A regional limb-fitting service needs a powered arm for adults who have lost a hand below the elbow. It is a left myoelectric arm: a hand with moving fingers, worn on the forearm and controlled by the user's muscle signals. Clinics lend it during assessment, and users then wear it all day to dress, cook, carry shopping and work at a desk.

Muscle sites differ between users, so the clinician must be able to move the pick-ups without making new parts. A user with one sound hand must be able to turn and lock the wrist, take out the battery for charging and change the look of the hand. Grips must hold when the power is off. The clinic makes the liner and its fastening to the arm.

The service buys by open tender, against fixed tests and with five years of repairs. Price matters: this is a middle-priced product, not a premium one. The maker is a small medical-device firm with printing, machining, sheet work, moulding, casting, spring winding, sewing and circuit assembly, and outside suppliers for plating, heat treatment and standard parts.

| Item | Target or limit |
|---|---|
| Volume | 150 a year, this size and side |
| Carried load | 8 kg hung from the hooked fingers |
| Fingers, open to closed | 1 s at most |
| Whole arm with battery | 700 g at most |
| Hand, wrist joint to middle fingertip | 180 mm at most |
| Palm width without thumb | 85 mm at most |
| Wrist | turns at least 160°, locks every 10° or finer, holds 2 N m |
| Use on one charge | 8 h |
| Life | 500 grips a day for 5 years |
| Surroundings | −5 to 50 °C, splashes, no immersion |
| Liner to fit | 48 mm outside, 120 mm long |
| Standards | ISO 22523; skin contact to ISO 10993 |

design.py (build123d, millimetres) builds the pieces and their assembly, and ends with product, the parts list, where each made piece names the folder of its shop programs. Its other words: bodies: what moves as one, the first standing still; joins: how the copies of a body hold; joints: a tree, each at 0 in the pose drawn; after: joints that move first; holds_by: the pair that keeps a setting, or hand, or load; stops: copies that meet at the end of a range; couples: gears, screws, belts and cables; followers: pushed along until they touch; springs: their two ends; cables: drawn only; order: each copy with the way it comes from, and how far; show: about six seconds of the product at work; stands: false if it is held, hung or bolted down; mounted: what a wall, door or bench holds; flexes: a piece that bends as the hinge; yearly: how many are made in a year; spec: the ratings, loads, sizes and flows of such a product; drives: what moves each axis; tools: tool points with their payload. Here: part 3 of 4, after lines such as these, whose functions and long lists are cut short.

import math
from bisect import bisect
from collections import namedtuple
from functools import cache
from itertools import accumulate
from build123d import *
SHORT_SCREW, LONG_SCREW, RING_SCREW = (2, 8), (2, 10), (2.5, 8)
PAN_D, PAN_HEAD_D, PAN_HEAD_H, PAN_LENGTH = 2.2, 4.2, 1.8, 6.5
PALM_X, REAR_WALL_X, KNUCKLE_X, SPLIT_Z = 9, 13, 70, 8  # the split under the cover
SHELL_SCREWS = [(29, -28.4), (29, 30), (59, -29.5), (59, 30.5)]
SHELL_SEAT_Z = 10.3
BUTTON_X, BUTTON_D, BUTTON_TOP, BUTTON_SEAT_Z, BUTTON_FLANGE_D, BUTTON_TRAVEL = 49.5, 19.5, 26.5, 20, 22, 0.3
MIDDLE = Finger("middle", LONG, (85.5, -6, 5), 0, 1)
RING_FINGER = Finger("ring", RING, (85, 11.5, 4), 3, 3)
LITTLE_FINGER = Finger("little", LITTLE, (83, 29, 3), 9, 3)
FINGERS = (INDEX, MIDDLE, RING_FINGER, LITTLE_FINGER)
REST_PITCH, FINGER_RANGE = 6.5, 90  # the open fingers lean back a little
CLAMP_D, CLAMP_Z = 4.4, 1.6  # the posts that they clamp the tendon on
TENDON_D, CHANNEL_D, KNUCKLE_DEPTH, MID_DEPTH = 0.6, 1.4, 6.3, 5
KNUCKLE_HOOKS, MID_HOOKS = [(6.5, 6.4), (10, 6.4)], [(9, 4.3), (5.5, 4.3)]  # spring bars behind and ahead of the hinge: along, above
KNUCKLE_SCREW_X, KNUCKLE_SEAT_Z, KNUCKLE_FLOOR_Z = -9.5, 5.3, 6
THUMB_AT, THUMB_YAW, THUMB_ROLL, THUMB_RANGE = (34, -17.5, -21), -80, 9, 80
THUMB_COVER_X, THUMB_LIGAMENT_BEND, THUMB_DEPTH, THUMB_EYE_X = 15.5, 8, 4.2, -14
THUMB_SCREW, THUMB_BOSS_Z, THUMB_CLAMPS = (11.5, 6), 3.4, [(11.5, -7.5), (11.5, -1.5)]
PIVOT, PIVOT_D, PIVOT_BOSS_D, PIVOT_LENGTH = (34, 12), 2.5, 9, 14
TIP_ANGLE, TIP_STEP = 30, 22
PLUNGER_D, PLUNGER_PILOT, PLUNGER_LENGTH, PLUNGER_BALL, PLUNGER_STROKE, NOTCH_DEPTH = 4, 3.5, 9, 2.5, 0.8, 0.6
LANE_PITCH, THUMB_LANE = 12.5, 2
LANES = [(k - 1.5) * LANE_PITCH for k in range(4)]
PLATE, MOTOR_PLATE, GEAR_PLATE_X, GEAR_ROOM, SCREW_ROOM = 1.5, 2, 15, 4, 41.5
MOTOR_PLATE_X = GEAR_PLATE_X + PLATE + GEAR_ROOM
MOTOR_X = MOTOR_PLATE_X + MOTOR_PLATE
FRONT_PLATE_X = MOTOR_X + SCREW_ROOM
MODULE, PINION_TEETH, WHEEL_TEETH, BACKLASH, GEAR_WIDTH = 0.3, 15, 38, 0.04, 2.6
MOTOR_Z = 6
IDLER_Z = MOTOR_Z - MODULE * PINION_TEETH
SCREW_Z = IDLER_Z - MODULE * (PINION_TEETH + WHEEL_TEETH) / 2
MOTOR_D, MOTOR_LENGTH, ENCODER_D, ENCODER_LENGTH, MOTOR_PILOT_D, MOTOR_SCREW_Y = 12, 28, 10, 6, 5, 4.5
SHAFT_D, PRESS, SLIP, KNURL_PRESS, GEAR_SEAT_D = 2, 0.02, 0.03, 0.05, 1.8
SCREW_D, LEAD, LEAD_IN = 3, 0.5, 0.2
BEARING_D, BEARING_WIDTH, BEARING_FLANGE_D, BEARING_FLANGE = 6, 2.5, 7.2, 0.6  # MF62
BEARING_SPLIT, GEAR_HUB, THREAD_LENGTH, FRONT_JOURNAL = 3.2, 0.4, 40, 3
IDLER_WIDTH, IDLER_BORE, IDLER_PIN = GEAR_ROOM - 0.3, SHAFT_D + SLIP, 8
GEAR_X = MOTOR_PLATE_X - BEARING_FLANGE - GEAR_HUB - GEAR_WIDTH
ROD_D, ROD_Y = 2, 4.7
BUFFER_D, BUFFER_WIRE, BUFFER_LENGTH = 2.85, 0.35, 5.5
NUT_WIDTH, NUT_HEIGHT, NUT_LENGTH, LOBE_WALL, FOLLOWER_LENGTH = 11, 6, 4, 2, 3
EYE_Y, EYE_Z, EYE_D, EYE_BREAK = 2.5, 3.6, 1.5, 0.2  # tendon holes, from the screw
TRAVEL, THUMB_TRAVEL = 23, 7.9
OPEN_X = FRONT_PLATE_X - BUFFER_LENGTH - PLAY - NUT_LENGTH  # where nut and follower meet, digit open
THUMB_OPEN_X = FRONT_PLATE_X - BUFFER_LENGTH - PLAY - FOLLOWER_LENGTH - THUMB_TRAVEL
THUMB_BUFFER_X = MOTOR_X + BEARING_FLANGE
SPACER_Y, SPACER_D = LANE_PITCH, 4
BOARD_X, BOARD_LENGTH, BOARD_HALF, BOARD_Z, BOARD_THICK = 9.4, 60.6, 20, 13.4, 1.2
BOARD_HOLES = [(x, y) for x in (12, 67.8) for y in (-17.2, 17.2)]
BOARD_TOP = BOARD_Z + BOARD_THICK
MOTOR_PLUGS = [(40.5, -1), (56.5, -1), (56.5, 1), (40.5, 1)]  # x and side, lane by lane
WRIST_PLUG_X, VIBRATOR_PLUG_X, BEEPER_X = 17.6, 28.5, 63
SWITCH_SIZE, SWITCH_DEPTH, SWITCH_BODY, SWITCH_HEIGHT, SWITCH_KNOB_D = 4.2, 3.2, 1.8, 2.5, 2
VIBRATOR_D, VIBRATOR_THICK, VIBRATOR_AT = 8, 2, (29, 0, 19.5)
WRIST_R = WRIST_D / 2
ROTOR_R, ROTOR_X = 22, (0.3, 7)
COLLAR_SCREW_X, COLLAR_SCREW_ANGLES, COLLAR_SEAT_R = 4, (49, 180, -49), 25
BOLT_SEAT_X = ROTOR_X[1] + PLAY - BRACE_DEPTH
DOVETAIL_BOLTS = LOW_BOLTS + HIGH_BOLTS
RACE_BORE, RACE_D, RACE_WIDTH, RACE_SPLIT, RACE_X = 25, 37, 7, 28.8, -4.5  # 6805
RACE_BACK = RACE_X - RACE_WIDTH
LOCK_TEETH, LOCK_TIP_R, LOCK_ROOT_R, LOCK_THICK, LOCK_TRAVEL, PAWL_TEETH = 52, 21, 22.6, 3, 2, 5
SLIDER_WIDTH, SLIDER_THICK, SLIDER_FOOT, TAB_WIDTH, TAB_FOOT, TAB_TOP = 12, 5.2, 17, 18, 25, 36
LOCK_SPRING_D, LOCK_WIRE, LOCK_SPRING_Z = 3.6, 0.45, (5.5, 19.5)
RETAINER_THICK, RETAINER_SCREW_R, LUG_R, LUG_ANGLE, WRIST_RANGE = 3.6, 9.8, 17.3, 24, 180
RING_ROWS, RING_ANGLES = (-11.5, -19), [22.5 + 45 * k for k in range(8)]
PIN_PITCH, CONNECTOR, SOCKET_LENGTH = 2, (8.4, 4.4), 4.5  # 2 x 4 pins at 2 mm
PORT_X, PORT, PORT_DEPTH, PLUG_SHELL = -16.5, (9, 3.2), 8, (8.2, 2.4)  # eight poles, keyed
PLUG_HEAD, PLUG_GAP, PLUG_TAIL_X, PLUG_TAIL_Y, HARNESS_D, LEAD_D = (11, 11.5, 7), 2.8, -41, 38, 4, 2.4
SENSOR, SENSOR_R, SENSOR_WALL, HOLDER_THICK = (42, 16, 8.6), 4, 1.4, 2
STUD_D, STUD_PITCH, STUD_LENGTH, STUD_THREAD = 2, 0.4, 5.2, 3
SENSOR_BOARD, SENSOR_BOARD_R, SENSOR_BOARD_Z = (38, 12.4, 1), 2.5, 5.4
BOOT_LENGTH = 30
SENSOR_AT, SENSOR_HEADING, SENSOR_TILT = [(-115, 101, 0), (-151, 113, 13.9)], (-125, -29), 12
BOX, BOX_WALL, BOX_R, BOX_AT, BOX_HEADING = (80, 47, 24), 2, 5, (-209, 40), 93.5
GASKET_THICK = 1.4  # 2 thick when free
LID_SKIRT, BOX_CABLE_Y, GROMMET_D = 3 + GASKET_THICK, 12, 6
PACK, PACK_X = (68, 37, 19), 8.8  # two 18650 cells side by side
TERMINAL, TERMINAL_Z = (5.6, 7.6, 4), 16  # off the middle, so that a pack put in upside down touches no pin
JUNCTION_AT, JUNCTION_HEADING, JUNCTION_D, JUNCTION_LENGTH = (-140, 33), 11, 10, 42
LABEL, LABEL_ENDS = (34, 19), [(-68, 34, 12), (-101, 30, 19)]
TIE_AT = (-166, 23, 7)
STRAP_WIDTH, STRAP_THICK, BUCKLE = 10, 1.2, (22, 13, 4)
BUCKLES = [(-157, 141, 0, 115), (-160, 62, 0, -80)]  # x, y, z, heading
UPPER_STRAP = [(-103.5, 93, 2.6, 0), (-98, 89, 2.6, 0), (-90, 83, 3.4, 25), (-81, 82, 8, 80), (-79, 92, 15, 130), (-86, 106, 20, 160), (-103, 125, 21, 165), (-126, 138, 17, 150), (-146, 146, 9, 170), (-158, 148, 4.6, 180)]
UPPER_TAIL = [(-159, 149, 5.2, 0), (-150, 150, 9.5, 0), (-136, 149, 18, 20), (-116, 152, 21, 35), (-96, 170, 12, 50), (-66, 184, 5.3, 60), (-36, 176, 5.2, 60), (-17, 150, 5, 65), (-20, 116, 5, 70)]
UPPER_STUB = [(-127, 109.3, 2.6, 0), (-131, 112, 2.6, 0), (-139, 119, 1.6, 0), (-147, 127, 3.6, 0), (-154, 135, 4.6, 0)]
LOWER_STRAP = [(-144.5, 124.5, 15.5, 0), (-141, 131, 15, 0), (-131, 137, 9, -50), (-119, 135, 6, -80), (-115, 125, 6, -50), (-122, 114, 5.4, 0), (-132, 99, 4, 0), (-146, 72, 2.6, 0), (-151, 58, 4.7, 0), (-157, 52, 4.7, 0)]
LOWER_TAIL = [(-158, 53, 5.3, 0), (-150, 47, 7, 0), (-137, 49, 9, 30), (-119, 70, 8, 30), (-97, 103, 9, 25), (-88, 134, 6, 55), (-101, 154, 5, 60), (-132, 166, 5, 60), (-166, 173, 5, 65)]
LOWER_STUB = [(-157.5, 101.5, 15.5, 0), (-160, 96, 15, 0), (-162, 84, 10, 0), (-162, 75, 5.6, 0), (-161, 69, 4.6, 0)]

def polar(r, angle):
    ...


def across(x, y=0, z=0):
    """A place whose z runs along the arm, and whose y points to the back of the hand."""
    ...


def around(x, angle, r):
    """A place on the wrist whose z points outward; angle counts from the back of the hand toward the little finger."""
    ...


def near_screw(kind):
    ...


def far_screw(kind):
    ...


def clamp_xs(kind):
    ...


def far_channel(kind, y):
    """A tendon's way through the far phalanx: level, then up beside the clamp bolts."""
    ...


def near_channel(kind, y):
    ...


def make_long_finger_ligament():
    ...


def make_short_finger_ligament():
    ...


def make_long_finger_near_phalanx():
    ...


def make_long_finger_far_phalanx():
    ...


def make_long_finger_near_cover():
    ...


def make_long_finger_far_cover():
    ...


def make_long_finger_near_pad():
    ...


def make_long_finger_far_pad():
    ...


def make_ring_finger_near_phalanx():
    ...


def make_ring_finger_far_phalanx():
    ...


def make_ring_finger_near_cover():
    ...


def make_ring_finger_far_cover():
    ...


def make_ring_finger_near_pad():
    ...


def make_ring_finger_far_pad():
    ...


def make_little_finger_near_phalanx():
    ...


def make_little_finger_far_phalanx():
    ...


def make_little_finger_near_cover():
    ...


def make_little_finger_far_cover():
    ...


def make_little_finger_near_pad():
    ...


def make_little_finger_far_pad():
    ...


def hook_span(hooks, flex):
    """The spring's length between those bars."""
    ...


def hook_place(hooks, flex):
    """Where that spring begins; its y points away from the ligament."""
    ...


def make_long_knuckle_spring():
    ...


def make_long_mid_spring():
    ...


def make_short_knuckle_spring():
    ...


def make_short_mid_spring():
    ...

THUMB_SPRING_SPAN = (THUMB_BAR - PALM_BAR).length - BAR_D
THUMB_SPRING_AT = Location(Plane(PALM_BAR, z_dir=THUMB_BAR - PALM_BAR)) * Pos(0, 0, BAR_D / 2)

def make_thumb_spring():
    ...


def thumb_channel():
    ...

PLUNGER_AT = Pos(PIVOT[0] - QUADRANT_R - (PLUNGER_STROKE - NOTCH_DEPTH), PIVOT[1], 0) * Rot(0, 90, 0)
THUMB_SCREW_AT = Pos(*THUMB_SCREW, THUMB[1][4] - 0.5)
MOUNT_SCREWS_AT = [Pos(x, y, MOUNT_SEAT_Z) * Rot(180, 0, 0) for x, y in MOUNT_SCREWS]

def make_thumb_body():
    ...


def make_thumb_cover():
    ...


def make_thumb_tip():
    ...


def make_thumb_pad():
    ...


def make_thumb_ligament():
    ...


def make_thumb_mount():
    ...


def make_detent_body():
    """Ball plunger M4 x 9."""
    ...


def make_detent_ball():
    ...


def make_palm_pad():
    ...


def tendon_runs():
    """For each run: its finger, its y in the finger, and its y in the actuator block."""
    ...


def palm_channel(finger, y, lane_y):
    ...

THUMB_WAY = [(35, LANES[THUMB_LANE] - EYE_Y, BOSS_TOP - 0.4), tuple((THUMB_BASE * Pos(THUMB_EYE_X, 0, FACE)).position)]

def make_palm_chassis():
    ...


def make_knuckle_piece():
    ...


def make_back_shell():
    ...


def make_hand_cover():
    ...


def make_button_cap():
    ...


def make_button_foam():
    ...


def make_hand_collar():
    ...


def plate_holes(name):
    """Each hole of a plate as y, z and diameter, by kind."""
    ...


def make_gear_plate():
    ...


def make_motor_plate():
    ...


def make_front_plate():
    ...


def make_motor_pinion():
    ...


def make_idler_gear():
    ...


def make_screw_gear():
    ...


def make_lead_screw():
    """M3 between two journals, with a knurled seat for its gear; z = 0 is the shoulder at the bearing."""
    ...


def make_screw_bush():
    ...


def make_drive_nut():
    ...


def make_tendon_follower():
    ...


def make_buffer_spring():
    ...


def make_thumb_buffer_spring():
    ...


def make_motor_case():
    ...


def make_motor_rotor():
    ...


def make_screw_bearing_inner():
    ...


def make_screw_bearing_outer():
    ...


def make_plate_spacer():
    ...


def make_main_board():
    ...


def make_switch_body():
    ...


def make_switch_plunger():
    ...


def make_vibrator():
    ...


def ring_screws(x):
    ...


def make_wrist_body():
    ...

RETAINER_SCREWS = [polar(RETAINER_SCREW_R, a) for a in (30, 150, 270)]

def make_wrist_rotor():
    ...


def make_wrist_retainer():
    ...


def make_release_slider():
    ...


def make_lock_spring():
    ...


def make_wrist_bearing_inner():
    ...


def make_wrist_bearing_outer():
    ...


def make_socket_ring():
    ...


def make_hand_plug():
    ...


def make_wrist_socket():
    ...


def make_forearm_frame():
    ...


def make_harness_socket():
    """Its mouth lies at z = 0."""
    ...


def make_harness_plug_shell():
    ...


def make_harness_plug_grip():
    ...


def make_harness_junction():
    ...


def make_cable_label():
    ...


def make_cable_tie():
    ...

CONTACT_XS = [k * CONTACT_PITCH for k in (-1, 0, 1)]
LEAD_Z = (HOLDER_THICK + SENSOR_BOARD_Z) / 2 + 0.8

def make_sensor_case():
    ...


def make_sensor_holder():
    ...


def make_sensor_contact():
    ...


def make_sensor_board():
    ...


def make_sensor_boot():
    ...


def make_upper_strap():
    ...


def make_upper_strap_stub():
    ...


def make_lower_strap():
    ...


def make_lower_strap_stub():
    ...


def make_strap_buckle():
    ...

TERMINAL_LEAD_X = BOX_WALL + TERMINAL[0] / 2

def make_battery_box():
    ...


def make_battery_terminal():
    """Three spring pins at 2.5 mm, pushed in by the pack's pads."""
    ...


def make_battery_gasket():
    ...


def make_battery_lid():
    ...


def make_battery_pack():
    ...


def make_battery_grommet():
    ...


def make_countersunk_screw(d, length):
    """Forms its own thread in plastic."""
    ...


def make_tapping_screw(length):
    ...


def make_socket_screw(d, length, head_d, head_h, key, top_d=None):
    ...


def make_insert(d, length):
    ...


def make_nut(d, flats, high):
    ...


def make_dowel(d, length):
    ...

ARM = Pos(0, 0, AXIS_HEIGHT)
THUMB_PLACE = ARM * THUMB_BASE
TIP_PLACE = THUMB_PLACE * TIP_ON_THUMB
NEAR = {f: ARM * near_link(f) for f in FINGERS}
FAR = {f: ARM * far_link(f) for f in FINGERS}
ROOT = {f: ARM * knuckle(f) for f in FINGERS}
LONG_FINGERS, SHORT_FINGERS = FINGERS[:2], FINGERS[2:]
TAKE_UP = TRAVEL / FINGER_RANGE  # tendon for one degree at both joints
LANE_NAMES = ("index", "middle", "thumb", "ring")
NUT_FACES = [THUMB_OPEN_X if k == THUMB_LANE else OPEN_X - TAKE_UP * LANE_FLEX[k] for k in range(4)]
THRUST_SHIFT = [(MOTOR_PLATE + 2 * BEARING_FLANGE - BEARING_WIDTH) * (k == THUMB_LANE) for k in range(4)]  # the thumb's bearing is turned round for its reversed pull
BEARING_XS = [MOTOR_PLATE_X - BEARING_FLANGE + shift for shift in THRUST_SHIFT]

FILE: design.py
BEARING_PLACES = [ARM * across(x, y, SCREW_Z) * (Pos(0, 0, BEARING_WIDTH) * Rot(180, 0, 0) if k == THUMB_LANE else Pos()) for k, (x, y) in enumerate(zip(BEARING_XS, LANES))]
NUT_PLACES = [ARM * (across(x - NUT_LENGTH, y, SCREW_Z) * Rot(0, 0, 180) if k == THUMB_LANE else across(x, y, SCREW_Z)) for k, (x, y) in enumerate(zip(NUT_FACES, LANES))]
FOLLOWER_PLACES = [ARM * (across(x, y, SCREW_Z) * Rot(0, 0, 180) if k == THUMB_LANE else across(x - FOLLOWER_LENGTH, y, SCREW_Z)) for k, (x, y) in enumerate(zip(NUT_FACES, LANES))]
ROD_YS = [y + side * ROD_Y for y in LANES for side in (-1, 1)]
THUMB_ROD_YS = ROD_YS[2 * THUMB_LANE:2 * THUMB_LANE + 2]
BUFFERS = [*((MOTOR_X, y) for y in ROD_YS if y not in THUMB_ROD_YS), *((FRONT_PLATE_X - BUFFER_LENGTH, y) for y in ROD_YS)]
TOOTH_UP, FLIP = Rot(0, 0, 90), Rot(180, 0, 0)
LONG_SCREWS = [
    *(NEAR[f] * near_screw(f.kind) for f in FINGERS),
    *(ROOT[f] * Pos(KNUCKLE_SCREW_X, 0, KNUCKLE_SEAT_Z) for f in FINGERS),
    *(ARM * Pos(x, y, SHELL_SEAT_Z) for x, y in SHELL_SCREWS),
    *(ARM * across(RACE_BACK - RETAINER_THICK, y, z) * FLIP for y, z in RETAINER_SCREWS),
    *(THUMB_PLACE * place for place in MOUNT_SCREWS_AT),
]
SHORT_SCREWS = [*(FAR[f] * far_screw(f.kind) for f in FINGERS), THUMB_PLACE * THUMB_SCREW_AT]
TENDON_BOLTS = [*(FAR[f] * Pos(x, 0, CLAMP_Z) for f in FINGERS for x in clamp_xs(f.kind)), *(THUMB_PLACE * Pos(x, y, CLAMP_Z) for x, y in THUMB_CLAMPS)]
PAN_SCREWS = [ARM * Pos(x, y, BOARD_TOP) for x, y in BOARD_HOLES]
RING_SCREWS = [ARM * place for x in RING_ROWS for place in ring_screws(x)]
COLLAR_SCREWS = [ARM * around(COLLAR_SCREW_X, a, COLLAR_SEAT_R) for a in COLLAR_SCREW_ANGLES]
PORT_PLACE = ARM * around(PORT_X, 90, WRIST_R)
SENSORS = [
    Pos(*SENSOR_AT[0]) * Rot(0, 0, SENSOR_HEADING[0]),
    Pos(*SENSOR_AT[1]) * Rot(0, 0, SENSOR_HEADING[1]) * Rot(0, -SENSOR_TILT, 0) * FLIP,
]
BOX_PLACE = Pos(*BOX_AT, 0) * Rot(0, 0, BOX_HEADING)
JUNCTION_PLACE = Pos(*JUNCTION_AT, JUNCTION_D / 2) * Rot(0, 0, JUNCTION_HEADING)
LABEL_WAY = (Vector(LABEL_ENDS[1]) - Vector(LABEL_ENDS[0])).normalized()
LABEL_PLACE = ARM * Location(Plane(LABEL_ENDS[0], x_dir=LABEL_WAY, z_dir=LABEL_WAY.cross(Vector(0, -0.82, 0.57))))
TIE_PLACE = Location(Plane(TIE_AT, x_dir=(0.5, -0.87, 0), z_dir=(0.87, 0.5, 0)))

if __name__ == "__main__":
    assembly = Compound(children=[
        ARM * make_wrist_body(),  # Wrist body-1
        ARM * make_socket_ring(),  # Socket ring-1
        ARM * make_forearm_frame(),  # Forearm frame-1
        *[place * screw for screw in [make_countersunk_screw(*RING_SCREW)] for place in RING_SCREWS],  # Ring screw
        ARM * across(RACE_BACK) * make_wrist_bearing_outer(),  # Wrist bearing outer ring-1
        ARM * across(RACE_BACK) * make_wrist_bearing_inner(),  # Wrist bearing inner ring-1
        ARM * make_wrist_rotor(),  # Wrist rotor-1
        ARM * across(RACE_BACK) * make_wrist_retainer(),  # Wrist retainer-1
        ARM * make_release_slider(),  # Release slider-1
        ARM * Pos(ROTOR_X[0] + SLIDER_THICK / 2, 0, LOCK_SPRING_Z[0]) * make_lock_spring(),  # Lock spring-1
        ARM * across(ROTOR_X[1]) * make_wrist_socket(),  # Wrist socket-1
        ARM * across(ROTOR_X[1]) * make_hand_plug(),  # Hand plug-1
        *[place * Pos(0, 0, ROTOR_R - COLLAR_SEAT_R - 0.1) * make_insert(2.5, 4) for place in COLLAR_SCREWS],  # Rotor insert
        *[place * make_socket_screw(2.5, 8, 4.7, 1.4, 1.5, 1.9) for place in COLLAR_SCREWS],  # Collar screw
        ARM * make_hand_collar(),  # Hand collar-1
        *[ARM * across(PALM_X, y, z) * FLIP * make_insert(2, 4) for y, z in DOVETAIL_BOLTS],  # Chassis insert
        *[ARM * across(BOLT_SEAT_X, y, z) * FLIP * make_socket_screw(2, 8, 3.8, 2, 1.5) for y, z in DOVETAIL_BOLTS],  # Dovetail bolt
        ARM * make_palm_chassis(),  # Palm chassis-1

        ARM * make_palm_pad(),  # Palm pad-1
        ARM * make_knuckle_piece(),  # Knuckle piece-1
        ARM * make_back_shell(),  # Back shell-1
        ARM * make_hand_cover(),  # Hand cover-1
        ARM * Pos(BUTTON_X, 0, BUTTON_SEAT_Z) * make_button_cap(),  # Button cap-1
        ARM * Pos(BUTTON_X, 0, BOARD_TOP + SWITCH_HEIGHT) * make_button_foam(),  # Button foam-1
        ARM * Pos(0, 0, BOARD_Z) * make_main_board(),  # Main board-1
        ARM * Pos(BUTTON_X, 0, BOARD_TOP) * make_switch_body(),  # Switch body-1
        ARM * Pos(BUTTON_X, 0, BOARD_TOP) * make_switch_plunger(),  # Switch plunger-1
        ARM * Pos(*VIBRATOR_AT) * make_vibrator(),  # Vibrator-1
        ARM * across(GEAR_PLATE_X) * make_gear_plate(),  # Gear plate-1
        ARM * across(MOTOR_PLATE_X) * make_motor_plate(),  # Motor plate-1
        ARM * across(FRONT_PLATE_X) * make_front_plate(),  # Front plate-1
        *[ARM * across(GEAR_PLATE_X + PLATE, side * SPACER_Y, IDLER_Z) * make_plate_spacer() for side in (-1, 1)],  # Plate spacer
        *[ARM * across(GEAR_PLATE_X, side * SPACER_Y, IDLER_Z) * FLIP * make_socket_screw(2, 8, 4, 1.6, 1.3, 2.4) for side in (-1, 1)],  # Plate screw
        *[ARM * across(MOTOR_X, y, MOTOR_Z) * case for case in [make_motor_case()] for y in LANES],  # Motor case
        *[ARM * across(MOTOR_X, y, MOTOR_Z) * rotor for rotor in [make_motor_rotor()] for y in LANES],  # Motor rotor
        *[ARM * across(MOTOR_PLATE_X, y + side * MOTOR_SCREW_Y, MOTOR_Z) * FLIP * screw for screw in [make_socket_screw(1.6, 4, 3, 1.6, 1.5)] for y in LANES for side in (-1, 1)],  # Motor screw
        *[ARM * across(GEAR_X, y, MOTOR_Z) * TOOTH_UP * pinion for pinion in [make_motor_pinion()] for y in LANES],  # Motor pinion
        *[ARM * across(MOTOR_X - IDLER_PIN, y, IDLER_Z) * make_dowel(SHAFT_D, IDLER_PIN) for y in LANES],  # Idler pin
        *[ARM * across(GEAR_PLATE_X + PLATE + 0.15, y, IDLER_Z) * TOOTH_UP * idler for idler in [make_idler_gear()] for y in LANES],  # Idler gear
        *[ARM * across(GEAR_X + shift, y, SCREW_Z) * TOOTH_UP * wheel for wheel in [make_screw_gear()] for shift, y in zip(THRUST_SHIFT, LANES)],  # Screw gear
        *[place * make_screw_bearing_outer() for place in BEARING_PLACES],  # Screw bearing outer ring
        *[place * make_screw_bearing_inner() for place in BEARING_PLACES],  # Screw bearing inner ring
        *[ARM * across(x + BEARING_WIDTH, y, SCREW_Z) * make_lead_screw() for x, y in zip(BEARING_XS, LANES)],  # Lead screw
        *[ARM * across(FRONT_PLATE_X, y, SCREW_Z) * make_screw_bush() for y in LANES],  # Screw bush
        *[ARM * across(MOTOR_PLATE_X, y, SCREW_Z) * make_dowel(ROD_D, MOTOR_PLATE + SCREW_ROOM + PLATE) for y in ROD_YS],  # Guide rod
        *[ARM * across(x, y, SCREW_Z) * spring for spring in [make_buffer_spring()] for x, y in BUFFERS],  # Buffer spring
        *[ARM * across(THUMB_BUFFER_X, y, SCREW_Z) * make_thumb_buffer_spring() for y in THUMB_ROD_YS],  # Thumb buffer spring
        *[place * make_drive_nut() for place in NUT_PLACES],  # Drive nut
        *[place * make_tendon_follower() for place in FOLLOWER_PLACES],  # Tendon follower
        *[NEAR[f] * piece for piece in [make_long_finger_near_phalanx()] for f in LONG_FINGERS],  # Long finger near phalanx
        *[NEAR[f] * piece for piece in [make_long_finger_near_cover()] for f in LONG_FINGERS],  # Long finger near cover
        *[NEAR[f] * piece for piece in [make_long_finger_near_pad()] for f in LONG_FINGERS],  # Long finger near pad
        *[FAR[f] * piece for piece in [make_long_finger_far_phalanx()] for f in LONG_FINGERS],  # Long finger far phalanx
        *[FAR[f] * piece for piece in [make_long_finger_far_cover()] for f in LONG_FINGERS],  # Long finger far cover
        *[FAR[f] * piece for piece in [make_long_finger_far_pad()] for f in LONG_FINGERS],  # Long finger far pad
        NEAR[RING_FINGER] * make_ring_finger_near_phalanx(),  # Ring finger near phalanx-1
        NEAR[RING_FINGER] * make_ring_finger_near_cover(),  # Ring finger near cover-1
        NEAR[RING_FINGER] * make_ring_finger_near_pad(),  # Ring finger near pad-1
        FAR[RING_FINGER] * make_ring_finger_far_phalanx(),  # Ring finger far phalanx-1
        FAR[RING_FINGER] * make_ring_finger_far_cover(),  # Ring finger far cover-1
        FAR[RING_FINGER] * make_ring_finger_far_pad(),  # Ring finger far pad-1
        NEAR[LITTLE_FINGER] * make_little_finger_near_phalanx(),  # Little finger near phalanx-1
        NEAR[LITTLE_FINGER] * make_little_finger_near_cover(),  # Little finger near cover-1
        NEAR[LITTLE_FINGER] * make_little_finger_near_pad(),  # Little finger near pad-1
        FAR[LITTLE_FINGER] * make_little_finger_far_phalanx(),  # Little finger far phalanx-1
        FAR[LITTLE_FINGER] * make_little_finger_far_cover(),  # Little finger far cover-1
        FAR[LITTLE_FINGER] * make_little_finger_far_pad(),  # Little finger far pad-1
        *[link[f] * piece for piece in [make_long_finger_ligament()] for link in (NEAR, FAR) for f in LONG_FINGERS],  # Long finger ligament
        *[link[f] * piece for piece in [make_short_finger_ligament()] for link in (NEAR, FAR) for f in SHORT_FINGERS],  # Short finger ligament
        *[ROOT[f] * hook_place(KNUCKLE_HOOKS, f.kind.flex) * make_long_knuckle_spring() for f in LONG_FINGERS],  # Long knuckle spring
        *[ROOT[f] * hook_place(KNUCKLE_HOOKS, f.kind.flex) * make_short_knuckle_spring() for f in SHORT_FINGERS],  # Short knuckle spring
        *[NEAR[f] * Pos(f.kind.near, 0, 0) * hook_place(MID_HOOKS, f.kind.flex) * make_long_mid_spring() for f in LONG_FINGERS],  # Long mid spring
        *[NEAR[f] * Pos(f.kind.near, 0, 0) * hook_place(MID_HOOKS, f.kind.flex) * make_short_mid_spring() for f in SHORT_FINGERS],  # Short mid spring
        THUMB_PLACE * make_thumb_mount(),  # Thumb mount-1
        THUMB_PLACE * make_thumb_ligament(),  # Thumb ligament-1
        THUMB_PLACE * make_thumb_body(),  # Thumb body-1
        THUMB_PLACE * make_thumb_cover(),  # Thumb cover-1
        THUMB_PLACE * THUMB_SPRING_AT * make_thumb_spring(),  # Thumb spring-1
        TIP_PLACE * make_thumb_tip(),  # Thumb tip-1
        TIP_PLACE * make_thumb_pad(),  # Thumb pad-1
        TIP_PLACE * Pos(0, 0, -PIVOT_LENGTH / 2) * make_dowel(PIVOT_D, PIVOT_LENGTH),  # Thumb pivot-1
        THUMB_PLACE * PLUNGER_AT * make_detent_body(),  # Detent body-1
        THUMB_PLACE * PLUNGER_AT * make_detent_ball(),  # Detent ball-1
        *[place * screw for screw in [make_countersunk_screw(*LONG_SCREW)] for place in LONG_SCREWS],  # Long screw
        *[place * screw for screw in [make_countersunk_screw(*SHORT_SCREW)] for place in SHORT_SCREWS],  # Short screw
        *[place * screw for screw in [make_tapping_screw(PAN_LENGTH)] for place in TENDON_BOLTS],  # Tendon bolt
        *[place * screw for screw in [make_tapping_screw(PAN_LENGTH)] for place in PAN_SCREWS],  # Pan screw
        PORT_PLACE * make_harness_socket(),  # Harness socket-1
        PORT_PLACE * make_harness_plug_shell(),  # Harness plug shell-1
        PORT_PLACE * make_harness_plug_grip(),  # Harness plug grip-1
        JUNCTION_PLACE * make_harness_junction(),  # Harness junction-1
        LABEL_PLACE * make_cable_label(),  # Cable label-1
        TIE_PLACE * make_cable_tie(),  # Cable tie-1
        *[place * make_sensor_case() for place in SENSORS],  # Sensor case
        *[place * make_sensor_holder() for place in SENSORS],  # Sensor holder
        *[place * FLIP * make_insert(2, 3) for place in SENSORS],  # Sensor insert
        *[place * Pos(0, 0, SENSOR_BOARD_Z + SENSOR_BOARD[2]) * FLIP * make_sensor_board() for place in SENSORS],  # Sensor board
        *[place * Pos(x, 0, SENSOR[2]) * make_sensor_contact() for place in SENSORS for x in CONTACT_XS],  # Sensor contact
        *[place * Pos(x, 0, SENSOR_BOARD_Z) * FLIP * make_nut(STUD_D, 4, 1.6) for place in SENSORS for x in CONTACT_XS],  # Contact nut
        *[place * Pos(SENSOR[0] / 2, 0, LEAD_Z) * make_sensor_boot() for place in SENSORS],  # Sensor boot
        make_upper_strap(),  # Upper strap-1
        make_upper_strap_stub(),  # Upper strap stub-1
        make_lower_strap(),  # Lower strap-1
        make_lower_strap_stub(),  # Lower strap stub-1
        *[Pos(x, y, z) * Rot(0, 0, heading) * make_strap_buckle() for x, y, z, heading in BUCKLES],  # Strap buckle
        BOX_PLACE * make_battery_box(),  # Battery box-1
        BOX_PLACE * Pos(BOX[0], 0, 0) * make_battery_gasket(),  # Battery gasket-1
        BOX_PLACE * Pos(BOX[0] + GASKET_THICK, 0, 0) * make_battery_lid(),  # Battery lid-1
        BOX_PLACE * Pos(PACK_X, 0, BOX[2] / 2) * make_battery_pack(),  # Battery pack-1
        BOX_PLACE * Pos(BOX_WALL, 0, TERMINAL_Z) * make_battery_terminal(),  # Battery terminal-1
        BOX_PLACE * Pos(0, BOX_CABLE_Y, BOX[2] / 2) * make_battery_grommet(),  # Battery grommet-1
    ])


# ---------------------------------------------------------------- Product
def spot(place, x=0, y=0, z=0):
    return [round(v, 3) for v in (place * Pos(x, y, z)).position]


def way(place, x=0, y=0, z=1):
    return [round(v, 5) for v in (place * Pos(x, y, z)).position - place.position]


def copies(name, *numbers):
    return [f"{name}-{k}" for k in numbers]


def made(name, material, finish, **more):
    return {name: {"folder": name.lower().replace(" ", "_"), "material": material, "finish": finish, **more}}


def bought(name, sold_as, material, finish, grams, **more):
    return {name: {"bought": sold_as, "material": material, "finish": finish, "grams": grams, **more}}


def thread(male, d, pitch, z0, z1, x=0, y=0):
    return {"male": male, "d": d, "pitch": pitch, "from": [x, y, z0], "to": [x, y, z1]}


def forming_screw(name, size, grams):
    d, length = size
    return bought(name, f"countersunk thread-forming screw for plastics {d} x {length}, A2", "stainless steel 304", "stainless steel", grams, threads=[thread(True, d, -0.45 * d, -0.45 * d - 0.2, -length)])


def cable(d, finish, *stops):
    """Through stops of body and point, each heading from the stop before to the one after."""
    points = [Vector(*p) for _, p in stops]
    heading = lambda k: ((points[k] - points[max(k - 1, 0)]).normalized() if k else Vector()) + ((points[k + 1] - points[k]).normalized() if k < len(points) - 1 else Vector())
    return {"d": d, "finish": finish, "through": [[on, [round(v, 3) for v in p], [round(v, 4) for v in heading(k).normalized()]] for k, (on, p) in enumerate(stops)]}


def pair(d, apart, *stops):
    return [cable(d, f"{colour} plastic", *((on, Vector(*p) + Vector(apart) * half) for on, p in stops)) for colour, half in (("red", 0.5), ("black", -0.5))]


def put(names, side=None, travel=20, **more):
    return {"put": [names] if isinstance(names, str) else names, **({"from": side, "travel": travel} if side else {}), **more}


def group(name, *steps):
    return {"group": name, "steps": list(steps)}


def part(finger, what):
    kind = "Long" if finger in LONG_FINGERS else finger.name.title()
    return f"{kind} finger {what}-{2 if finger is MIDDLE else 1}"


def finger_spring(finger, joint):
    return f"{'Long' if finger in LONG_FINGERS else 'Short'} {joint} spring-{FINGERS.index(finger) % 2 + 1}"


def finger_ligament(finger, joint):
    return f"{'Long' if finger in LONG_FINGERS else 'Short'} finger ligament-{FINGERS.index(finger) % 2 + (1 if joint == 'knuckle' else 3)}"


def return_spring(copy, first, first_place, second, second_place, hooks, flex):
    begin = first_place * hook_place(hooks, flex)
    return {"copy": copy, "from": [first, spot(begin)], "to": [second, spot(begin, 0, 0, hook_span(hooks, flex))]}


def dotted(points, step=4):
    """The same way, with a point every few millimetres."""
    points = [Vector(*p) for p in points]
    return [tuple(a + (b - a) * (k / n)) for a, b in zip(points, points[1:]) for n in [math.ceil((b - a).length / step)] for k in range(n)] + [tuple(points[-1])]


def tendon_stops(finger, y, lane_y):
    name, kind, k = finger.name, finger.kind, finger.lane
    eye = lambda x: spot(ARM, x, lane_y, SCREW_Z + EYE_Z)
    return [
        (f"{LANE_NAMES[k]} follower", eye(NUT_FACES[k] - FOLLOWER_LENGTH)),
        (f"{LANE_NAMES[k]} nut", eye(NUT_FACES[k] + NUT_LENGTH)),
        ("hand", eye(FRONT_PLATE_X - 1)),
        *(("hand", spot(ARM, *p)) for p in dotted(palm_channel(finger, y, lane_y))),
        *((f"{name} near", spot(NEAR[finger], *p)) for p in dotted(near_channel(kind, y), 9)),
        *((f"{name} far", spot(FAR[finger], *p)) for p in dotted(far_channel(kind, y))),
        (f"{name} far", spot(FAR[finger], clamp_xs(kind)[1], math.copysign(CLAMP_D / 2 + TENDON_D / 2, y), CLAMP_Z)),
    ]


def finger_cord(out, back):
    """From a fingertip down one run, round the back of the follower, and up the other."""
    k = out[0].lane
    bight = f"{LANE_NAMES[k]} follower", spot(ARM, NUT_FACES[k] - FOLLOWER_LENGTH - 1, LANES[k], SCREW_Z + EYE_Z)
    return cable(TENDON_D, TENDON, *tendon_stops(*out)[::-1], bight, *tendon_stops(*back))


def motor_lead(k):
    (plug_x, side), end = MOTOR_PLUGS[k], MOTOR_X + MOTOR_LENGTH + ENCODER_LENGTH
    outer, edge = k in (0, 3), side * (BOARD_HALF + 2)
    z = MOTOR_Z + 3 if outer else MOTOR_Z - 3
    start = [(end, LANES[k], z), (end + 2.5, LANES[k] + side * 1.5, z)] + ([] if outer else [(end + 5, LANES[k] + side * 7, z), (end + 5.5, side * 19, z + 2), (end + 5.5, edge + side, z + 7)])
    back = [(end + 2, edge + side * 1.5, BOARD_Z - 1.5), (end - 3, edge + side * 2.5, BOARD_Z), (plug_x + 5, edge + side * 2.5, BOARD_Z + 0.5)] if outer else [(end + 2, edge + side * 0.5, BOARD_TOP + 1)]
    return pair(0.8, (0, 0, 0.8), *(("hand", spot(ARM, *p)) for p in start + back + [(plug_x, edge - side * 2, BOARD_TOP + 1.2)]))


def vibrator_lead():
    (x, _, z), low = VIBRATOR_AT, BOARD_TOP + 1.4
    return [(x, VIBRATOR_D / 2, z - 1), (x + 1, 8, z - 1.5), (x + 3.2, 13, low), (x + 3.2, BOARD_HALF + 1, low), (VIBRATOR_PLUG_X + 1.6, BOARD_HALF + 3, low), (VIBRATOR_PLUG_X, BOARD_HALF - 0.5, low)]


def finger_steps(finger):
    n, near, far = FINGERS.index(finger) + 1, NEAR[finger], FAR[finger]
    return [
        group(
            finger.name,
            put(part(finger, "near phalanx")),
            put(part(finger, "near pad"), way(near, z=-1)),
            put([finger_ligament(finger, "knuckle"), finger_ligament(finger, "mid")], way(near)),
            put(part(finger, "far phalanx"), way(far, z=-1)),
            put(part(finger, "far pad"), way(far, z=-1)),
            put(copies("Tendon bolt", 2 * n - 1, 2 * n), way(far)),
            put(finger_spring(finger, "mid"), way(near * hook_place(MID_HOOKS, finger.kind.flex), 0, 1, 0)),
        ),
        put(f"@{finger.name}", way(ROOT[finger]), 40),
    ]


def cover_steps(finger):
    n = FINGERS.index(finger) + 1
    return [
        put(f"Long screw-{n + 4}", way(ROOT[finger]), 25),
        put(finger_spring(finger, "knuckle"), way(ROOT[finger] * hook_place(KNUCKLE_HOOKS, finger.kind.flex), 0, 1, 0)),
        put(part(finger, "far cover"), way(FAR[finger])),
        put(f"Short screw-{n}", way(FAR[finger])),
        put(part(finger, "near cover"), way(NEAR[finger] * Rot(0, 5, 0))),
        put(f"Long screw-{n}", way(NEAR[finger])),
    ]


def sensor_steps(n):
    place = SENSORS[n - 1]
    return [
        group(f"holder {n}", put(f"Sensor holder-{n}"), put(f"Sensor insert-{n}", way(place, z=-1))),
        group(
            f"sensor {n}",
            put(f"Sensor case-{n}"),
            put(copies("Sensor contact", 3 * n - 2, 3 * n - 1, 3 * n), way(place)),
            put(f"Sensor board-{n}", way(place, z=-1)),
            put(copies("Contact nut", 3 * n - 2, 3 * n - 1, 3 * n), way(place, z=-1)),
            put(f"@holder {n}", way(place, z=-1)),
            put(f"Sensor boot-{n}", way(place, 1, 0, 0)),
        ),
        put(f"@sensor {n}", UP, 40),
    ]


UP, DOWN, AHEAD, BEHIND = [0, 0, 1], [0, 0, -1], [1, 0, 0], [-1, 0, 0]
FOUR, EIGHT = range(1, 5), range(1, 9)
BLACK, GRIP, STEEL = "#202226 plastic", "#3c3f44 plastic", "stainless steel"
MOTOR = "coreless DC motor 12 x 28, 7.5 V, 11000 rpm, 4 mNm rated, 12 mNm stall, 1.8 A, knurled shaft, with incremental encoder"
TENDON = "light grey cord"
PLUNGER = "ball plunger M4 x 9, slot, steel, strong spring, 12 to 22 N"
SWITCH = "tactile switch 4.2 x 3.2 x 2.5, surface mount, 1.6 N"
PLUG = "right-angle keyed plug, 8 poles, 1.5 A a pole, moulded on the harness"
SCREW_TURNS = 360 / LEAD  # degrees for one millimetre of the nut

product = {
    "name": "Myoelectric prosthetic arm with a four-motor robot hand",
    "yearly": 150,  # of this size and side
    "pieces": {
        **{k: v for name in (
            "Wrist body", "Socket ring", "Wrist rotor", "Wrist retainer", "Release slider", "Hand collar", "Palm chassis", "Knuckle piece", "Back shell",
            "Thumb mount", "Thumb body", "Thumb cover", "Thumb tip", "Sensor case", "Sensor holder", "Battery box", "Battery lid",
            *(f"{kind} finger {link} {what}" for kind in ("Long", "Ring", "Little") for link in ("near", "far") for what in ("phalanx", "cover")),
        ) for k, v in made(name, "PETG", BLACK).items()},
        **made("Forearm frame", "resin", BLACK),
        **made("Hand cover", "PETG", "#3f9cf5 plastic", flexible=True),
        **made("Button cap", "PETG", "white plastic"),
        **{k: v for name in ("Long finger", "Short finger", "Thumb") for k, v in made(f"{name} ligament", "TPU", GRIP, flexible=True).items()},
        **{k: v for name in ("Palm", "Thumb", *(f"{kind} finger {link}" for kind in ("Long", "Ring", "Little") for link in ("near", "far"))) for k, v in made(f"{name} pad", "rubber NBR", GRIP).items()},
        **{k: v for name in ("Long knuckle", "Short knuckle", "Long mid", "Short mid", "Thumb", "Buffer", "Thumb buffer", "Lock") for k, v in made(f"{name} spring", "stainless steel 304", STEEL).items()},
        **made("Gear plate", "aluminium 6061-T6", "aluminium"),
        **made("Motor plate", "aluminium 6061-T6", "aluminium", threads=[thread(False, 2, 0.4, 0, MOTOR_PLATE, y, z) for y, z, _ in plate_holes("motor")["tapped"]]),
        **made("Front plate", "aluminium 6061-T6", "aluminium"),
        **made("Motor pinion", "acetal (POM)", "white plastic"),
        **made("Idler gear", "phosphor bronze", "bronze"),
        **made("Screw gear", "brass C360", "brass"),
        **made("Lead screw", "stainless steel 304", STEEL, threads=[thread(True, SCREW_D, LEAD, 0, THREAD_LENGTH)]),
        **made("Screw bush", "phosphor bronze", "bronze"),
        **made("Drive nut", "brass C360", "brass", threads=[thread(False, SCREW_D, LEAD, 0, NUT_LENGTH)]),
        **made("Tendon follower", "acetal (POM)", "white plastic"),
        **made("Sensor contact", "brass C360", "silver", threads=[thread(True, STUD_D, STUD_PITCH, -STUD_LENGTH, STUD_THREAD - STUD_LENGTH)]),
        **made("Main board", "FR4", "green"),
        **made("Sensor board", "FR4", "green"),
        **bought("Motor case", MOTOR, "steel", STEEL, 15.7, threads=[thread(False, 1.6, 0.35, 0, 2.4, side * MOTOR_SCREW_Y) for side in (-1, 1)]),
        **bought("Motor rotor", MOTOR, "steel", STEEL, 0.8),
        **bought("Screw bearing outer ring", "flanged ball bearing MF62, 2 x 6 x 2.5", "bearing steel 100Cr6", STEEL, 0.28),
        **bought("Screw bearing inner ring", "flanged ball bearing MF62, 2 x 6 x 2.5", "bearing steel 100Cr6", STEEL, 0.08),
        "Wrist bearing outer ring": {"bought": "BEARING 6805"},
        "Wrist bearing inner ring": {"bought": "BEARING 6805"},
        **bought("Detent body", PLUNGER, "mild steel", "blackened steel", 0.67, threads=[thread(True, PLUNGER_D, -0.7, -PLUNGER_LENGTH, 0)]),
        **bought("Detent ball", PLUNGER, "hardened steel", "hardened steel", 0.064),
        **bought("Thumb pivot", "hinge pin for plastics 2.5 x 14, knurled at one end, A2", "stainless steel 304", STEEL, 0.54),
        **bought("Switch body", SWITCH, "PA6", STEEL, 0.05),
        **bought("Switch plunger", SWITCH, "PA6", "black plastic", 0.01),
        **bought("Button foam", "self-adhesive polyurethane foam dot 3 x 2", "foam", "black rubber", 0.005),
        **bought("Vibrator", "coin vibration motor 8 x 2, 3 V, 80 mA", "steel", STEEL, 0.6),
        **bought("Hand plug", "pin header 2 x 4, 2 mm pitch, 2 A a pin, with its lead", "PBT", "black plastic", 0.3),
        **bought("Wrist socket", "pin socket 2 x 4, 2 mm pitch, 2 A a pin, with its flat cable", "PBT", "black plastic", 0.3),
        **bought("Harness socket", "keyed receptacle, 8 poles, 1.5 A a pole, wired", "stainless steel 304", "nickel", 0.6),
        **bought("Harness plug shell", PLUG, "stainless steel 304", "nickel", 0.3),
        **bought("Harness plug grip", PLUG, "PVC", "black plastic", 3),
        **bought("Harness junction", "moulded three-way cable splitter with strain relief", "PVC", "black plastic", 4),
        **bought("Cable label", "wrap-round flag label", "PP", "white plastic", 0.3),
        **bought("Cable tie", "nylon zip tie, 2.5 wide, 80 N, cut short", "PA6", "white plastic", 0.15),
        **bought("Sensor boot", "heat-shrink boot with glue, 10 to 4", "rubber", "black rubber", 0.6),
        **{k: v for name, path in (
            ("Upper strap", UPPER_STRAP + UPPER_TAIL), ("Upper strap stub", UPPER_STUB), ("Lower strap", LOWER_STRAP + LOWER_TAIL), ("Lower strap stub", LOWER_STUB),
        ) for length in [round(sum(math.dist(a[:3], b[:3]) for a, b in zip(path, path[1:])))]
            for k, v in bought(name, f"elastic webbing {STRAP_WIDTH} x {length}", "fabric", "black fabric", round(length / 150, 1), flexible=True).items()},
        **bought("Strap buckle", "side-release buckle 10 mm, acetal, black", "acetal (POM)", "black plastic", 1.4),
        **bought("Battery pack", "lithium-ion battery 2S 18650, 7.5 V, 2.6 Ah, with protection circuit, thermistor and three contact pads", "lithium-ion", "blue plastic", 100),
        **bought("Battery terminal", "spring-pin battery connector, 3 poles, 2.5 mm pitch, 5 A, 2 mm stroke, with solder cups", "PBT", "black plastic", 0.4),
        **bought("Battery grommet", "strain relief grommet for a 4 mm cable", "rubber", "black rubber", 0.5),
        **bought("Battery gasket", "self-adhesive closed-cell EPDM foam tape 2 x 2, soft, 127 long", "foam", "black rubber", 0.07),
        **bought("Plate spacer", "round spacer M2 x 4, bore 2.2, outside 4, aluminium", "aluminium", "aluminium", 0.1),
        **forming_screw("Long screw", LONG_SCREW, 0.25),
        **forming_screw("Short screw", SHORT_SCREW, 0.16),
        **forming_screw("Ring screw", RING_SCREW, 0.27),
        "Tendon bolt": {"bought": f"TAPPING {PAN_D}x{PAN_LENGTH}"},
        "Pan screw": {"bought": f"TAPPING {PAN_D}x{PAN_LENGTH}"},
        # The metric screws and nuts are set with a weak thread-locking fluid that is safe on plastics
        "Contact nut": {"bought": "ISO4032 M2"},
        "Collar screw": {"bought": "ISO7380 M2.5x8", "finish": "blackened steel"},
        "Dovetail bolt": {"bought": "ISO4762 M2x8"},
        "Plate screw": {"bought": "ISO7045 M2x8"},
        "Motor screw": {"bought": "ISO4762 M1.6x4"},
        "Rotor insert": {"bought": "INSERT M2.5x4"},
        "Chassis insert": {"bought": "INSERT M2x4"},
        "Sensor insert": {"bought": "INSERT M2x3"},
        "Guide rod": {"bought": "ISO2338 2x45"},
        "Idler pin": {"bought": "ISO2338 2x8"},
    },
    "bodies": {
        "forearm": ["Wrist body-1"],
        "hand": [
            *(f"{name}-1" for name in (
                "Wrist rotor", "Wrist bearing inner ring", "Wrist retainer", "Lock spring", "Wrist socket", "Hand plug", "Hand collar", "Palm chassis", "Palm pad", "Knuckle piece",
                "Back shell", "Hand cover", "Main board", "Switch body", "Vibrator", "Gear plate", "Motor plate", "Front plate", "Thumb mount", "Thumb ligament",
            )),
            # The buffer springs slide freely on their rods; they are taken as standing at the plates
            *(copy for name, count in (
                ("Rotor insert", 3), ("Collar screw", 3), ("Chassis insert", 4), ("Dovetail bolt", 4), ("Plate spacer", 2), ("Plate screw", 2), ("Motor case", 4), ("Motor screw", 8),
                ("Idler pin", 4), ("Screw bearing outer ring", 4), ("Screw bush", 4), ("Guide rod", 8), ("Buffer spring", 14), ("Thumb buffer spring", 2), ("Pan screw", 4),
            ) for copy in copies(name, *range(1, count + 1))),
            *copies("Long screw", *range(5, 18)),
            *(finger_ligament(f, "knuckle") for f in FINGERS),
        ],
        "release": ["Release slider-1"],
        "button": ["Button cap-1", "Button foam-1", "Switch plunger-1"],
        **{f"{f.name} near": [*(part(f, what) for what in ("near phalanx", "near cover", "near pad")), finger_ligament(f, "mid"), finger_spring(f, "knuckle"), finger_spring(f, "mid"), f"Long screw-{n}"] for n, f in enumerate(FINGERS, 1)},
        **{f"{f.name} far": [*(part(f, f"far {what}") for what in ("phalanx", "cover", "pad")), f"Short screw-{n}", *copies("Tendon bolt", 2 * n - 1, 2 * n)] for n, f in enumerate(FINGERS, 1)},
        "thumb": ["Thumb body-1", "Thumb cover-1", "Thumb spring-1", "Thumb pivot-1", "Detent body-1", "Short screw-5", *copies("Tendon bolt", 9, 10)],
        "thumb tip": ["Thumb tip-1", "Thumb pad-1"],
        "detent": ["Detent ball-1"],
        **{f"{lane} {what}": [f"{name}-{n}" for name in names] for n, lane in enumerate(LANE_NAMES, 1) for what, names in (
            ("motor", ["Motor rotor", "Motor pinion"]), ("idler", ["Idler gear"]), ("screw", ["Lead screw", "Screw gear", "Screw bearing inner ring"]), ("nut", ["Drive nut"]), ("follower", ["Tendon follower"]),
        )},
    },

    "joins": [
        ["Wrist bearing outer ring-1", "Wrist body-1", "press"],
        ["Wrist bearing inner ring-1", "Wrist rotor-1", "press"],
        ["Wrist socket-1", "Wrist rotor-1", "glue"],
        ["Hand plug-1", "Hand collar-1", "glue"],
        ["Harness socket-1", "Socket ring-1", "glue"],
        ["Harness plug shell-1", "Harness socket-1", "press"],  # plugged in, and held by the receptacle's springs
        # All threaded inserts are knurled and melted in
        *([insert, "Wrist rotor-1", "press"] for insert in copies("Rotor insert", 1, 2, 3)),
        *([insert, "Palm chassis-1", "press"] for insert in copies("Chassis insert", *FOUR)),
        ["Palm pad-1", "Palm chassis-1", "glue"],
        ["Hand cover-1", "Palm chassis-1", "snap"],
        ["Switch body-1", "Main board-1", "solder"],
        ["Vibrator-1", "Back shell-1", "glue"],
        ["Button foam-1", "Button cap-1", "glue"],
        *([part(f, f"{link} pad"), part(f, f"{link} phalanx"), "glue"] for f in FINGERS for link in ("near", "far")),
        ["Thumb pad-1", "Thumb tip-1", "glue"],
        ["Thumb pivot-1", "Thumb body-1", "press"],
        *([f"{gear}-{n}", f"{shaft}-{n}", "press"] for n in FOUR for gear, shaft in (("Motor pinion", "Motor rotor"), ("Screw gear", "Lead screw"))),  # on knurls
        # Rods, pins, bearings and bushes are set with retaining compound: at this size a press fit would be loose or bind
        *([f"Guide rod-{n}", plate, "glue"] for n in EIGHT for plate in ("Motor plate-1", "Front plate-1")),
        *([f"{name}-{n}", plate, "glue"] for n in FOUR for name, plate in (("Idler pin", "Motor plate-1"), ("Screw bearing outer ring", "Motor plate-1"), ("Screw bush", "Front plate-1"))),
        *(join for n in (1, 2) for join in (
            [f"Sensor holder-{n}", f"Sensor case-{n}", "glue"], [f"Sensor insert-{n}", f"Sensor holder-{n}", "press"], [f"Sensor boot-{n}", f"Sensor case-{n}", "glue"],
        )),
        # A strap's long end is only threaded through its buckle, so that it can be drawn tight; the buckle's halves are drawn as one
        *(join for n, name in ((1, "Upper"), (2, "Lower")) for join in (
            [f"{name} strap-1", f"Sensor holder-{n}", "sew"], [f"{name} strap stub-1", f"Sensor holder-{n}", "sew"],
            [f"{name} strap-1", f"Strap buckle-{n}", "sew"], [f"{name} strap stub-1", f"Strap buckle-{n}", "sew"],
        )),
        ["Battery terminal-1", "Battery box-1", "glue"],
        ["Battery gasket-1", "Battery box-1", "glue"],
        ["Battery lid-1", "Battery box-1", "snap"],
        ["Battery grommet-1", "Battery box-1", "snap"],
    ],
    "joints": [
        {"name": "wrist", "type": "hinge", "on": "forearm", "moves": "hand", "at": spot(ARM, RACE_X - RACE_WIDTH / 2), "axis": AHEAD, "range": [-WRIST_RANGE, 0], "after": {"release": LOCK_TRAVEL}, "holds_by": ["Release slider-1", "Wrist body-1"]},
        {"name": "release", "type": "slide", "on": "hand", "moves": "release", "at": spot(ARM, ROTOR_X[0] + SLIDER_THICK / 2, 0, TAB_FOOT - 4), "axis": DOWN, "range": [0, LOCK_TRAVEL]},
        {"name": "button", "type": "slide", "on": "hand", "moves": "button", "at": spot(ARM, BUTTON_X, 0, BUTTON_SEAT_Z), "axis": DOWN, "range": [0, BUTTON_TRAVEL]},  # the cap goes 0.7 further, into its foam
        # Each ligament bends over the 3 mm between its bevels; it is taken as a hinge at their middle
        *({"name": f"{f.name} {name}", "type": "hinge", "on": on, "moves": f"{f.name} {link}", "at": spot(place), "axis": way(place, 0, 1, 0), "range": [-f.kind.flex, FINGER_RANGE - f.kind.flex], "flexes": finger_ligament(f, name.split()[0])}
          for f in FINGERS for name, on, link, place in (("knuckle", "hand", "near", NEAR[f]), ("mid joint", f"{f.name} near", "far", FAR[f]))),
        {"name": "thumb base", "type": "hinge", "on": "hand", "moves": "thumb", "at": spot(THUMB_PLACE), "axis": way(THUMB_PLACE, 0, 1, 0), "range": [0, THUMB_RANGE], "flexes": "Thumb ligament-1"},
        {"name": "thumb knuckle", "type": "hinge", "on": "thumb", "moves": "thumb tip", "at": spot(TIP_PLACE), "axis": way(TIP_PLACE), "range": [0, 2 * TIP_STEP], "holds_by": ["Detent ball-1", "Thumb tip-1"]},
        {"name": "detent", "type": "slide", "on": "thumb", "moves": "detent", "at": spot(THUMB_PLACE * PLUNGER_AT), "axis": way(THUMB_PLACE, -1, 0, 0), "range": [0, PLUNGER_STROKE]},
        *({"name": f"{lane} {what}", "type": "hinge", "on": "hand", "moves": f"{lane} {what}", "at": spot(ARM, MOTOR_PLATE_X, y, z), "axis": AHEAD}
          for lane, y in zip(LANE_NAMES, LANES) for what, z in (("motor", MOTOR_Z), ("idler", IDLER_Z), ("screw", SCREW_Z))),
        *({"name": f"{lane} {what}", "type": "slide", "on": "hand", "moves": f"{lane} {what}", "at": spot(ARM, x, y, SCREW_Z), "axis": AHEAD,
           "range": [0, THUMB_TRAVEL] if lane == "thumb" else [OPEN_X - TRAVEL - x, OPEN_X - x]}
          for lane, x, y in zip(LANE_NAMES, NUT_FACES, LANES) for what in ("nut", "follower")),
    ],
    "stops": [
        {"joint": "wrist", "at": 0, "between": ["Wrist retainer-1", "Socket ring-1"]},
        {"joint": "wrist", "at": -WRIST_RANGE, "between": ["Wrist retainer-1", "Socket ring-1"]},
        {"joint": "release", "at": LOCK_TRAVEL, "between": ["Release slider-1", "Wrist rotor-1"]},
        {"joint": "thumb knuckle", "at": 0, "between": ["Thumb tip-1", "Thumb body-1"]},
        {"joint": "thumb knuckle", "at": 2 * TIP_STEP, "between": ["Thumb tip-1", "Thumb body-1"]},
    ],
    "couples": [
        # One tendon bends both joints, which share its travel as the thing that is gripped lets them; taken as equal
        *({"follows": f"{f.name} mid joint", "drive": f"{f.name} knuckle", "ratio": 1, "cable": True} for f in FINGERS),
        # Ring and little finger hang on the two ends of one cord, so that either closes on when the other is stopped; taken as moving together
        {"follows": "little knuckle", "drive": "ring follower", "ratio": -1 / TAKE_UP, "cable": True},
        # The motor turns the screw, whose nut pushes the follower, which pulls the tendon; listed from the joint back, at an even rate
        *(couple for n, lane in enumerate(LANE_NAMES, 1)
          for joint, ratio in [("thumb base", THUMB_TRAVEL / THUMB_RANGE) if lane == "thumb" else (f"{lane} knuckle", -TAKE_UP)]
          for couple in (
              {"follows": f"{lane} follower", "drive": joint, "ratio": ratio, "cable": True},
              {"follows": f"{lane} nut", "drive": joint, "ratio": ratio, "cable": True},
              {"follows": f"{lane} screw", "drive": f"{lane} nut", "ratio": -SCREW_TURNS, "between": [f"Lead screw-{n}", f"Drive nut-{n}"]},
              {"follows": f"{lane} idler", "drive": f"{lane} screw", "ratio": -WHEEL_TEETH / PINION_TEETH, "between": [f"Idler gear-{n}", f"Screw gear-{n}"]},
              {"follows": f"{lane} motor", "drive": f"{lane} idler", "ratio": -1, "between": [f"Motor pinion-{n}", f"Idler gear-{n}"]},
          )),
    ],
    "followers": [{"joint": "detent", "between": ["Detent ball-1", "Thumb tip-1"], "toward": -1}],
    "springs": [
        # In a joint that is far bent the spring lies over the ligament; it is taken as straight
        *(return_spring(finger_spring(f, "knuckle"), "hand", ROOT[f], f"{f.name} near", NEAR[f], KNUCKLE_HOOKS, f.kind.flex) for f in FINGERS),
        *(return_spring(finger_spring(f, "mid"), f"{f.name} near", NEAR[f] * Pos(f.kind.near, 0, 0), f"{f.name} far", FAR[f], MID_HOOKS, f.kind.flex) for f in FINGERS),
        {"copy": "Thumb spring-1", "from": ["hand", spot(THUMB_PLACE * THUMB_SPRING_AT)], "to": ["thumb", spot(THUMB_PLACE * THUMB_SPRING_AT, z=THUMB_SPRING_SPAN)]},
        {"copy": "Lock spring-1", **{end: [on, spot(ARM, ROTOR_X[0] + SLIDER_THICK / 2, 0, z)] for end, on, z in zip(("from", "to"), ("hand", "release"), LOCK_SPRING_Z)}},
    ],
    # 4 mN m through 38:15, the greased M3 screw and the nut's forks pull 27 N, and 50 N at the bridges' 1.1 A, at up to 36 mm/s
    # A finger's torque is that of knuckle and mid joint together, and the ring finger's is shared with the little one
    "drives": [
        {"joint": joint, "by": [f"Motor case-{n}", f"Motor rotor-{n}"], "rated": rated, "peak": round(1.85 * rated, 2), "speed": 120}
        for n, (joint, rated) in enumerate((("index knuckle", 0.39), ("middle knuckle", 0.39), ("thumb base", 0.15), ("ring knuckle", 0.39)), 1)
    ],
    # The 8 kg hang in the hooked fingers, which the self-locking screws hold without current; the motors do not lift them, so they are listed on the palm
    "tools": [{"on": "Palm chassis-1", "at": spot(ROOT[MIDDLE], -4, 0, -3.6), "payload_kg": 8}],
    # Rails: VBAT, 7.5 V from the pack, 3.1 A with all motors stalled, by the spring pins, the harness, the wrist's spiral and the 8-pin connector (two pins each way) to J1, the fuse and the reverse-polarity switch;
    #        3V3, 150 mA, from the board's regulator, for the controller, encoders, sensors, lamp, beeper and vibrator.
    # Motors and encoders: index and middle on bridge U3, thumb and ring with little on bridge U4, each by a six-core lead to J2 to J5; the bridges limit the current.
    # Sensors: each by a three-core lead, the junction and the harness to two analogue inputs. Vibrator: two cores to J6.
    # Stop: holding the button puts the bridges to sleep; taking out the pack cuts the current.
    "cables": [
        *(finger_cord(*tendon_runs()[k:k + 2]) for k in (0, 2, 4)),
        cable(  # the thumb's cord ends in a knot behind its follower
            TENDON_D, TENDON,
            *((on, spot(ARM, THUMB_OPEN_X + ahead, THUMB_WAY[0][1], SCREW_Z - EYE_Z)) for on, ahead in (("thumb follower", FOLLOWER_LENGTH), ("thumb nut", -NUT_LENGTH))),
            ("hand", spot(ARM, THUMB_WAY[0][0] + 2.5, THUMB_WAY[0][1] + 0.8, SCREW_Z - EYE_Z)),
            *(("hand", spot(ARM, *p)) for p in dotted(THUMB_WAY)),
            *(("hand", spot(THUMB_PLACE, THUMB_EYE_X + x, 0, z)) for x, z in ((0.2, -2.6), (2.2, -THUMB_DEPTH), (8, -THUMB_DEPTH))),
            *(("thumb", spot(THUMB_PLACE, *p)) for p in dotted(thumb_channel(), 2.5)),
        ),
        *(lead for k in range(4) for lead in motor_lead(k)),
        *pair(0.6, (0, 0, 0.7), *(("hand", spot(ARM, *p)) for p in vibrator_lead())),
        *pair(1.2, (0, 2, 0), *(("hand", spot(ARM, x, 0, z)) for x, z in ((ROTOR_X[1] + 2.4, 0), (11.8, 2.5), (11.6, 8), (11.4, BOARD_Z), (WRIST_PLUG_X - 3, BOARD_TOP + 1.6)))),
        *pair(
            1.2, (0.9, 0.9, 0),
            *(("hand", spot(ARM, x)) for x in (ROTOR_X[1] - SOCKET_LENGTH, -6, RACE_BACK - RETAINER_THICK)),
            *(("hand" if k < 10 else "forearm", spot(ARM, -19 - 1.5 * (k > 0), *polar(3.5 + 0.6 * k, 45 * k - 225))) for k in range(21)),
            ("forearm", spot(ARM, PORT_X - 1, WRIST_R - PORT_DEPTH - 3, -2)),
            ("forearm", spot(ARM, PORT_X, WRIST_R - PORT_DEPTH)),
        ),
        cable(HARNESS_D, "black rubber", *(("forearm", p) for p in (
            *(spot(ARM, x, PLUG_TAIL_Y) for x in (PLUG_TAIL_X, PLUG_TAIL_X - 4)),
            *(spot(LABEL_PLACE, x) for x in (-3, LABEL[0] / 2, LABEL[0] + 2)),
            *(spot(ARM, *p) for p in ((-114, 22, 25), (-128, 10, 30), (-146, 4, 19), (-163, 1, -6), (-177, 2, -22), (-183, 10, -27), (-174, 20, -27.3))),
            spot(JUNCTION_PLACE, -14, 0, -2), spot(JUNCTION_PLACE),
        ))),
        cable(HARNESS_D, "black rubber", *(("forearm", p) for p in (
            *(spot(BOX_PLACE, x, BOX_CABLE_Y, BOX[2] / 2) for x in (TERMINAL_LEAD_X, 0, -9)),
            (-204, 16, 4), (-186, 13, 6.5), spot(TIE_PLACE, z=-4), spot(TIE_PLACE, z=6), spot(JUNCTION_PLACE, 0, -2.5, 1),
        ))),
        *pair(1.2, (0, 0, 1.3), *(("forearm", spot(BOX_PLACE, TERMINAL_LEAD_X + x, y, z)) for x, y, z in ((0, TERMINAL[1] / 2, TERMINAL_Z), (0.3, 7.5, TERMINAL_Z), (1.5, BOX_CABLE_Y - 1, TERMINAL_Z - 1.5), (0, BOX_CABLE_Y, BOX[2] / 2)))),
        *(cable(LEAD_D, "black rubber", *(("forearm", p) for p in (*(spot(place, SENSOR[0] / 2 + x, 0, LEAD_Z) for x in (-3, BOOT_LENGTH / 2, BOOT_LENGTH + 1)), *rest)))
          for place, rest in zip(SENSORS, (
              ((-152, 47, 1.5), (-154, 39, 2), spot(JUNCTION_PLACE, 0, 2.5)),
              ((-96, 72, 15), (-88, 55, 7), (-89, 44, 5), spot(JUNCTION_PLACE, JUNCTION_LENGTH)),
          ))),
    ],
    "order": [
        put("Wrist body-1"),
        put(["Wrist bearing outer ring-1", "Wrist bearing inner ring-1"], BEHIND),
        group(
            "rotor",
            put("Wrist rotor-1"),
            *(put(f"Rotor insert-{n}", way(place)) for n, place in enumerate(COLLAR_SCREWS, 1)),
            put("Wrist socket-1", AHEAD),
            put("Lock spring-1", UP, 30),
            put("Release slider-1", UP),
        ),
        put("@rotor", AHEAD),
        put("Wrist retainer-1", BEHIND),
        put(copies("Long screw", 13, 14, 15), BEHIND),
        put("Socket ring-1", BEHIND),
        put("Harness socket-1", way(PORT_PLACE)),
        put("Forearm frame-1", BEHIND),
        *(put(f"Ring screw-{n}", way(place), 10) for n, place in enumerate(RING_SCREWS, 1)),
